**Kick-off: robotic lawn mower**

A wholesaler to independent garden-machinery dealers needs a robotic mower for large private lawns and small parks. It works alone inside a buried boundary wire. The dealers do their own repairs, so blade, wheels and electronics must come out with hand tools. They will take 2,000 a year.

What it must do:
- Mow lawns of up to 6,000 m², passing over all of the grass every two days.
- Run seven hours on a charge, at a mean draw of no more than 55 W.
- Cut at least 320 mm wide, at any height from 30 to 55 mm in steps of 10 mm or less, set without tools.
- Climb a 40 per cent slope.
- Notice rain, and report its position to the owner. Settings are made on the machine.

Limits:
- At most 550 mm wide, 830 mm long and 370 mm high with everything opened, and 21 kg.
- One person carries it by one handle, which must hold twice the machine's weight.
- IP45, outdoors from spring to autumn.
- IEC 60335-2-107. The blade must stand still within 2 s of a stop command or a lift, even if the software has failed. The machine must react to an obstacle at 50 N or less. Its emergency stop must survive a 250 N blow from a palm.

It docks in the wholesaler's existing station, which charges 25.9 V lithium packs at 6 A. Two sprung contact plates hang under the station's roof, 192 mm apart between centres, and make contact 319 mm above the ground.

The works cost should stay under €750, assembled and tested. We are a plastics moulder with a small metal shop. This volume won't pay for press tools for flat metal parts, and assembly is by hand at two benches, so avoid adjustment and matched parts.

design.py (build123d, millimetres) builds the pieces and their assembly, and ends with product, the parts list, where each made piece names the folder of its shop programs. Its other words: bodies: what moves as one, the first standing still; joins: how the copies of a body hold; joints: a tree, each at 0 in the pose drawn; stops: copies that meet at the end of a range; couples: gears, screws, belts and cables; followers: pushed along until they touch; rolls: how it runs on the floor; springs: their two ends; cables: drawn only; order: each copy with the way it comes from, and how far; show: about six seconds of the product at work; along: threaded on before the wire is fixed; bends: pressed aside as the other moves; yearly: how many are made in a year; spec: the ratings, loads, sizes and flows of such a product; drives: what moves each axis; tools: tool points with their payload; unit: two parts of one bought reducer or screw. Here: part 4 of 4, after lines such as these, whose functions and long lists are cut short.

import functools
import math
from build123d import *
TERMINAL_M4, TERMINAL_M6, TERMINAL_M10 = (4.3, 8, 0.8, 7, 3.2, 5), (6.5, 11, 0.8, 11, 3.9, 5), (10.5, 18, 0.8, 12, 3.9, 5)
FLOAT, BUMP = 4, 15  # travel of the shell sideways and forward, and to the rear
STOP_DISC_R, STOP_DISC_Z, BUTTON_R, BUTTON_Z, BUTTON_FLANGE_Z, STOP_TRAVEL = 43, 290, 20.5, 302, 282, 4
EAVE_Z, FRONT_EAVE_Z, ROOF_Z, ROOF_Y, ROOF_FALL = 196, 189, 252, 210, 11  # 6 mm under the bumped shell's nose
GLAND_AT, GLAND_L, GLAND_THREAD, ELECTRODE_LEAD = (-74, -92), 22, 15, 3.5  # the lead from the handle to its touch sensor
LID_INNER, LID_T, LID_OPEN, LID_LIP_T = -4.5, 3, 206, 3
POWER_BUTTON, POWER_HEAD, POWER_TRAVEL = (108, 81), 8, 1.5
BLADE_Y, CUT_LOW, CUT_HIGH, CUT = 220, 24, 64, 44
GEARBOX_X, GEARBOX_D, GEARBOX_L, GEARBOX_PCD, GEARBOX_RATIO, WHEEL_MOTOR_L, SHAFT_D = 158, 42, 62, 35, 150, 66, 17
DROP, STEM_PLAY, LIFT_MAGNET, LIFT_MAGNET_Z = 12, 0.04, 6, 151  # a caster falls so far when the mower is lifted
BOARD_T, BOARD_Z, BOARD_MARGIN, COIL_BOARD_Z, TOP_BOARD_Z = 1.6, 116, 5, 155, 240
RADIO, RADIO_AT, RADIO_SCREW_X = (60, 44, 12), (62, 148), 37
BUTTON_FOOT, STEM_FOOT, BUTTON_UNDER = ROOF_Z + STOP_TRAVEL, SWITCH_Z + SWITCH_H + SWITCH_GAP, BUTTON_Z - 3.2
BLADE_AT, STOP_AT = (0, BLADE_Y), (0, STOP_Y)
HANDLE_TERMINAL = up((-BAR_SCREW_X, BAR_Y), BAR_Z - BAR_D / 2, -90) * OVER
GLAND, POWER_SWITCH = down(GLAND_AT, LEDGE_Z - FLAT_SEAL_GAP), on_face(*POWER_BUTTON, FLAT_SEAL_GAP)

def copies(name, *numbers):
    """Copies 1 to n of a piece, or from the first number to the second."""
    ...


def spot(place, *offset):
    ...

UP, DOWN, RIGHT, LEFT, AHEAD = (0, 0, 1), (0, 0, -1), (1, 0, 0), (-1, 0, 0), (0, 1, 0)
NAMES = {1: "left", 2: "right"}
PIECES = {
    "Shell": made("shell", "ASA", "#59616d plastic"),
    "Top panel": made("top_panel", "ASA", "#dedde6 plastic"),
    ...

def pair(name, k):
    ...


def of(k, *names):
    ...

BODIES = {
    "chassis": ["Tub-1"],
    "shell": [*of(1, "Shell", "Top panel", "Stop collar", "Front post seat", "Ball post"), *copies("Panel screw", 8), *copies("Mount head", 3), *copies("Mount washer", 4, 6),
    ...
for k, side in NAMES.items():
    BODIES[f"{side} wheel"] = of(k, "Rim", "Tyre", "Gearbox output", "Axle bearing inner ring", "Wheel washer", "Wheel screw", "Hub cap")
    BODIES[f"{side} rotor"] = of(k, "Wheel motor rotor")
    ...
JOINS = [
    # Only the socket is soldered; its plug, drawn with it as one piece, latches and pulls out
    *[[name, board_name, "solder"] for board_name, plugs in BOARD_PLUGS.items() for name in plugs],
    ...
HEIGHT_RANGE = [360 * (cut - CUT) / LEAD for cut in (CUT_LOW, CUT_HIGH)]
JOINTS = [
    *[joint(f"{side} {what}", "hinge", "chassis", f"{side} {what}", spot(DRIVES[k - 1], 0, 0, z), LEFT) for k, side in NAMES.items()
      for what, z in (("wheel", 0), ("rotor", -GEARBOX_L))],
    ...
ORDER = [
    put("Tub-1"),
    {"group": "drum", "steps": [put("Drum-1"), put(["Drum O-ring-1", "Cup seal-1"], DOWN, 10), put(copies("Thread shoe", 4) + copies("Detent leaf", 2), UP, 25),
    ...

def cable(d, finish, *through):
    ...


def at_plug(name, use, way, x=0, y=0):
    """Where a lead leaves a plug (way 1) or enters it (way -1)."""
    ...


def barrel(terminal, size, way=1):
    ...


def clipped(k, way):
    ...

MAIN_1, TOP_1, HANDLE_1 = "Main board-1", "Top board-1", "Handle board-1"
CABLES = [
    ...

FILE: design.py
    cable(4, "grey rubber", ([RADIO_AT[0] - 18, RADIO_AT[1] - 14, TOP_BOARD_Z + 6 - RADIO[2]], DOWN), ([34, 108, 214], (-0.3, -1, 0)), ([22, 46, 208], (-0.1, -1, 0)),
          at_plug(TOP_1, "radio", -1)),
    cable(4, "grey rubber", at_plug(MAIN_1, "coils", 1), ([-46, 422, 186], (1, 0.65, 0.2)), at_plug("Coil board-1", "main", -1)),
    cable(4, "grey rubber", at_plug(MAIN_1, "handle", 1), ([-116, 405, 152], (-1, -0.4, 0)), ([-138, 360, 135], (0, -1, -0.4)), *clipped(0, -1), *clipped(1, -1),
          ([-138, 90, 162], (0, -1, 0.2)), ([-112, -8, 172], (1, -1, 0)), ([-76, -32, 156], (1, -0.3, -0.6)), at_plug(HANDLE_1, "main", -1)),
    cable(ELECTRODE_LEAD, "white rubber", at_plug(HANDLE_1, "bar", 1), ([-62, -58, 178], (-0.05, -0.1, 1)), ([-68, -75, 206], (-0.35, -1, 0)), (spot(GLAND, 0, 0, -GLAND_THREAD), DOWN),
          (spot(GLAND, 0, 0, GLAND_L + 2), DOWN), ([-77, -110, 128], (-0.3, -1, 0)), barrel(HANDLE_TERMINAL, TERMINAL_M4, -1)),
]

product = {
    "name": "Robotic lawn mower",
    "yearly": 2000,
    "pieces": PIECES,
    "bodies": BODIES,
    "joins": JOINS,
    "joints": JOINTS,
    "stops": [
        {"joint": "cutting height", "at": HEIGHT_RANGE[0], "between": ["Motor cup-1", "Drum ring-1"]},
        {"joint": "cutting height", "at": HEIGHT_RANGE[1], "between": ["Shield-1", "Tub-1"]},
        *[{"joint": name, "at": at, "between": ["Shell-1", "Cover-1"]} for name, back in (("sway", FLOAT), ("bump", BUMP)) for at in (-back, FLOAT)],
        *[{"joint": f"{side} drop", "at": at, "between": [f"{name}-{k}", race]} for k, side in NAMES.items()
          for at, name, race in zip((0, DROP), ("Caster stem", "Stem clip"), pair("Stem bearing inner ring", k))],
        {"joint": "lid", "at": 0, "between": ["Lid-1", "Console-1"]}, {"joint": "lid", "at": LID_OPEN, "between": ["Lid pad-3", "Lid pad-1"]},
        {"joint": "stop", "at": 0, "between": ["Stop button-1", "Stop disc-1"]}, {"joint": "stop", "at": STOP_TRAVEL, "between": ["Stop button-1", "Cover-1"]},
    ],
    "couples": [{"follows": f"{side} rotor", "drive": f"{side} wheel", "ratio": GEARBOX_RATIO, "between": of(k, "Wheel motor rotor", "Gearbox output"), "unit": True}
                for k, side in NAMES.items()],
    "followers": [{"joint": "stop switch", "between": ["Stop switch plunger-1", "Stop button-1"], "toward": -1}],
    "bends": [[name, "Motor cup-1"] for name in copies("Detent leaf", 2)],
    "springs": [{"copy": "Stop spring-1", "from": ["chassis", [*STOP_AT, ROOF_Z]], "to": ["stop button", [*STOP_AT, BUTTON_UNDER]]}],
    "drives": [
        *[{"joint": f"{side} wheel", "by": of(k, "Wheel motor stator", "Wheel motor rotor"), "rated": 11, "peak": 15, "speed": 210}
          for k, side in NAMES.items()],  # 0.108 N m x 150 x 0.7; 30 m/min
        {"joint": "blade", "by": ["Blade motor stator-1", "Blade motor rotor-1"], "rated": 0.5, "peak": 0.6, "speed": 16800},
    ],
    "rolls": {"along": list(AHEAD), "wheels": [[f"{side} {what}", f"{name}-{k}"] for what, name in (("wheel", "Tyre"), ("caster", "Caster wheel"))
            for k, side in NAMES.items()]},
    "tools": [{"on": "Blade-1", "at": [*BLADE_AT, CUT], "payload_kg": 0}],
    "cables": CABLES,
    "order": ORDER,
    "show": [
        {"move": {"cutting height": HEIGHT_RANGE[0]}, "seconds": 1},
        {"move": {"power": POWER_TRAVEL}, "seconds": 0.2},
        {"move": {"power": 0, "lid": LID_OPEN}, "seconds": 0.8},
        {"move": {"roll": 700, "blade": 3600}, "seconds": 2.2, "steady": True},
        {"move": {"bump": -0.8 * BUMP, "sway": 0.5 * FLOAT}, "seconds": 0.3},
        {"move": {"bump": 0, "sway": 0, "roll": 450, "blade": 5400, "left swivel": 180, "right swivel": 180}, "seconds": 1.2},
        {"move": {"stop": STOP_TRAVEL}, "seconds": 0.4},
    ],
    "spec": {"grams": 18400, "volts": 25.9, "watts": 55, "run_hours": 7, "ip": 45, "size": [496, 749, 334],
             "loads": [{"on": "Handle-1", "newtons": 360, "way": list(UP)}, {"joint": "stop", "newtons": 250}]},  # twice its weight; a palm on the button
}
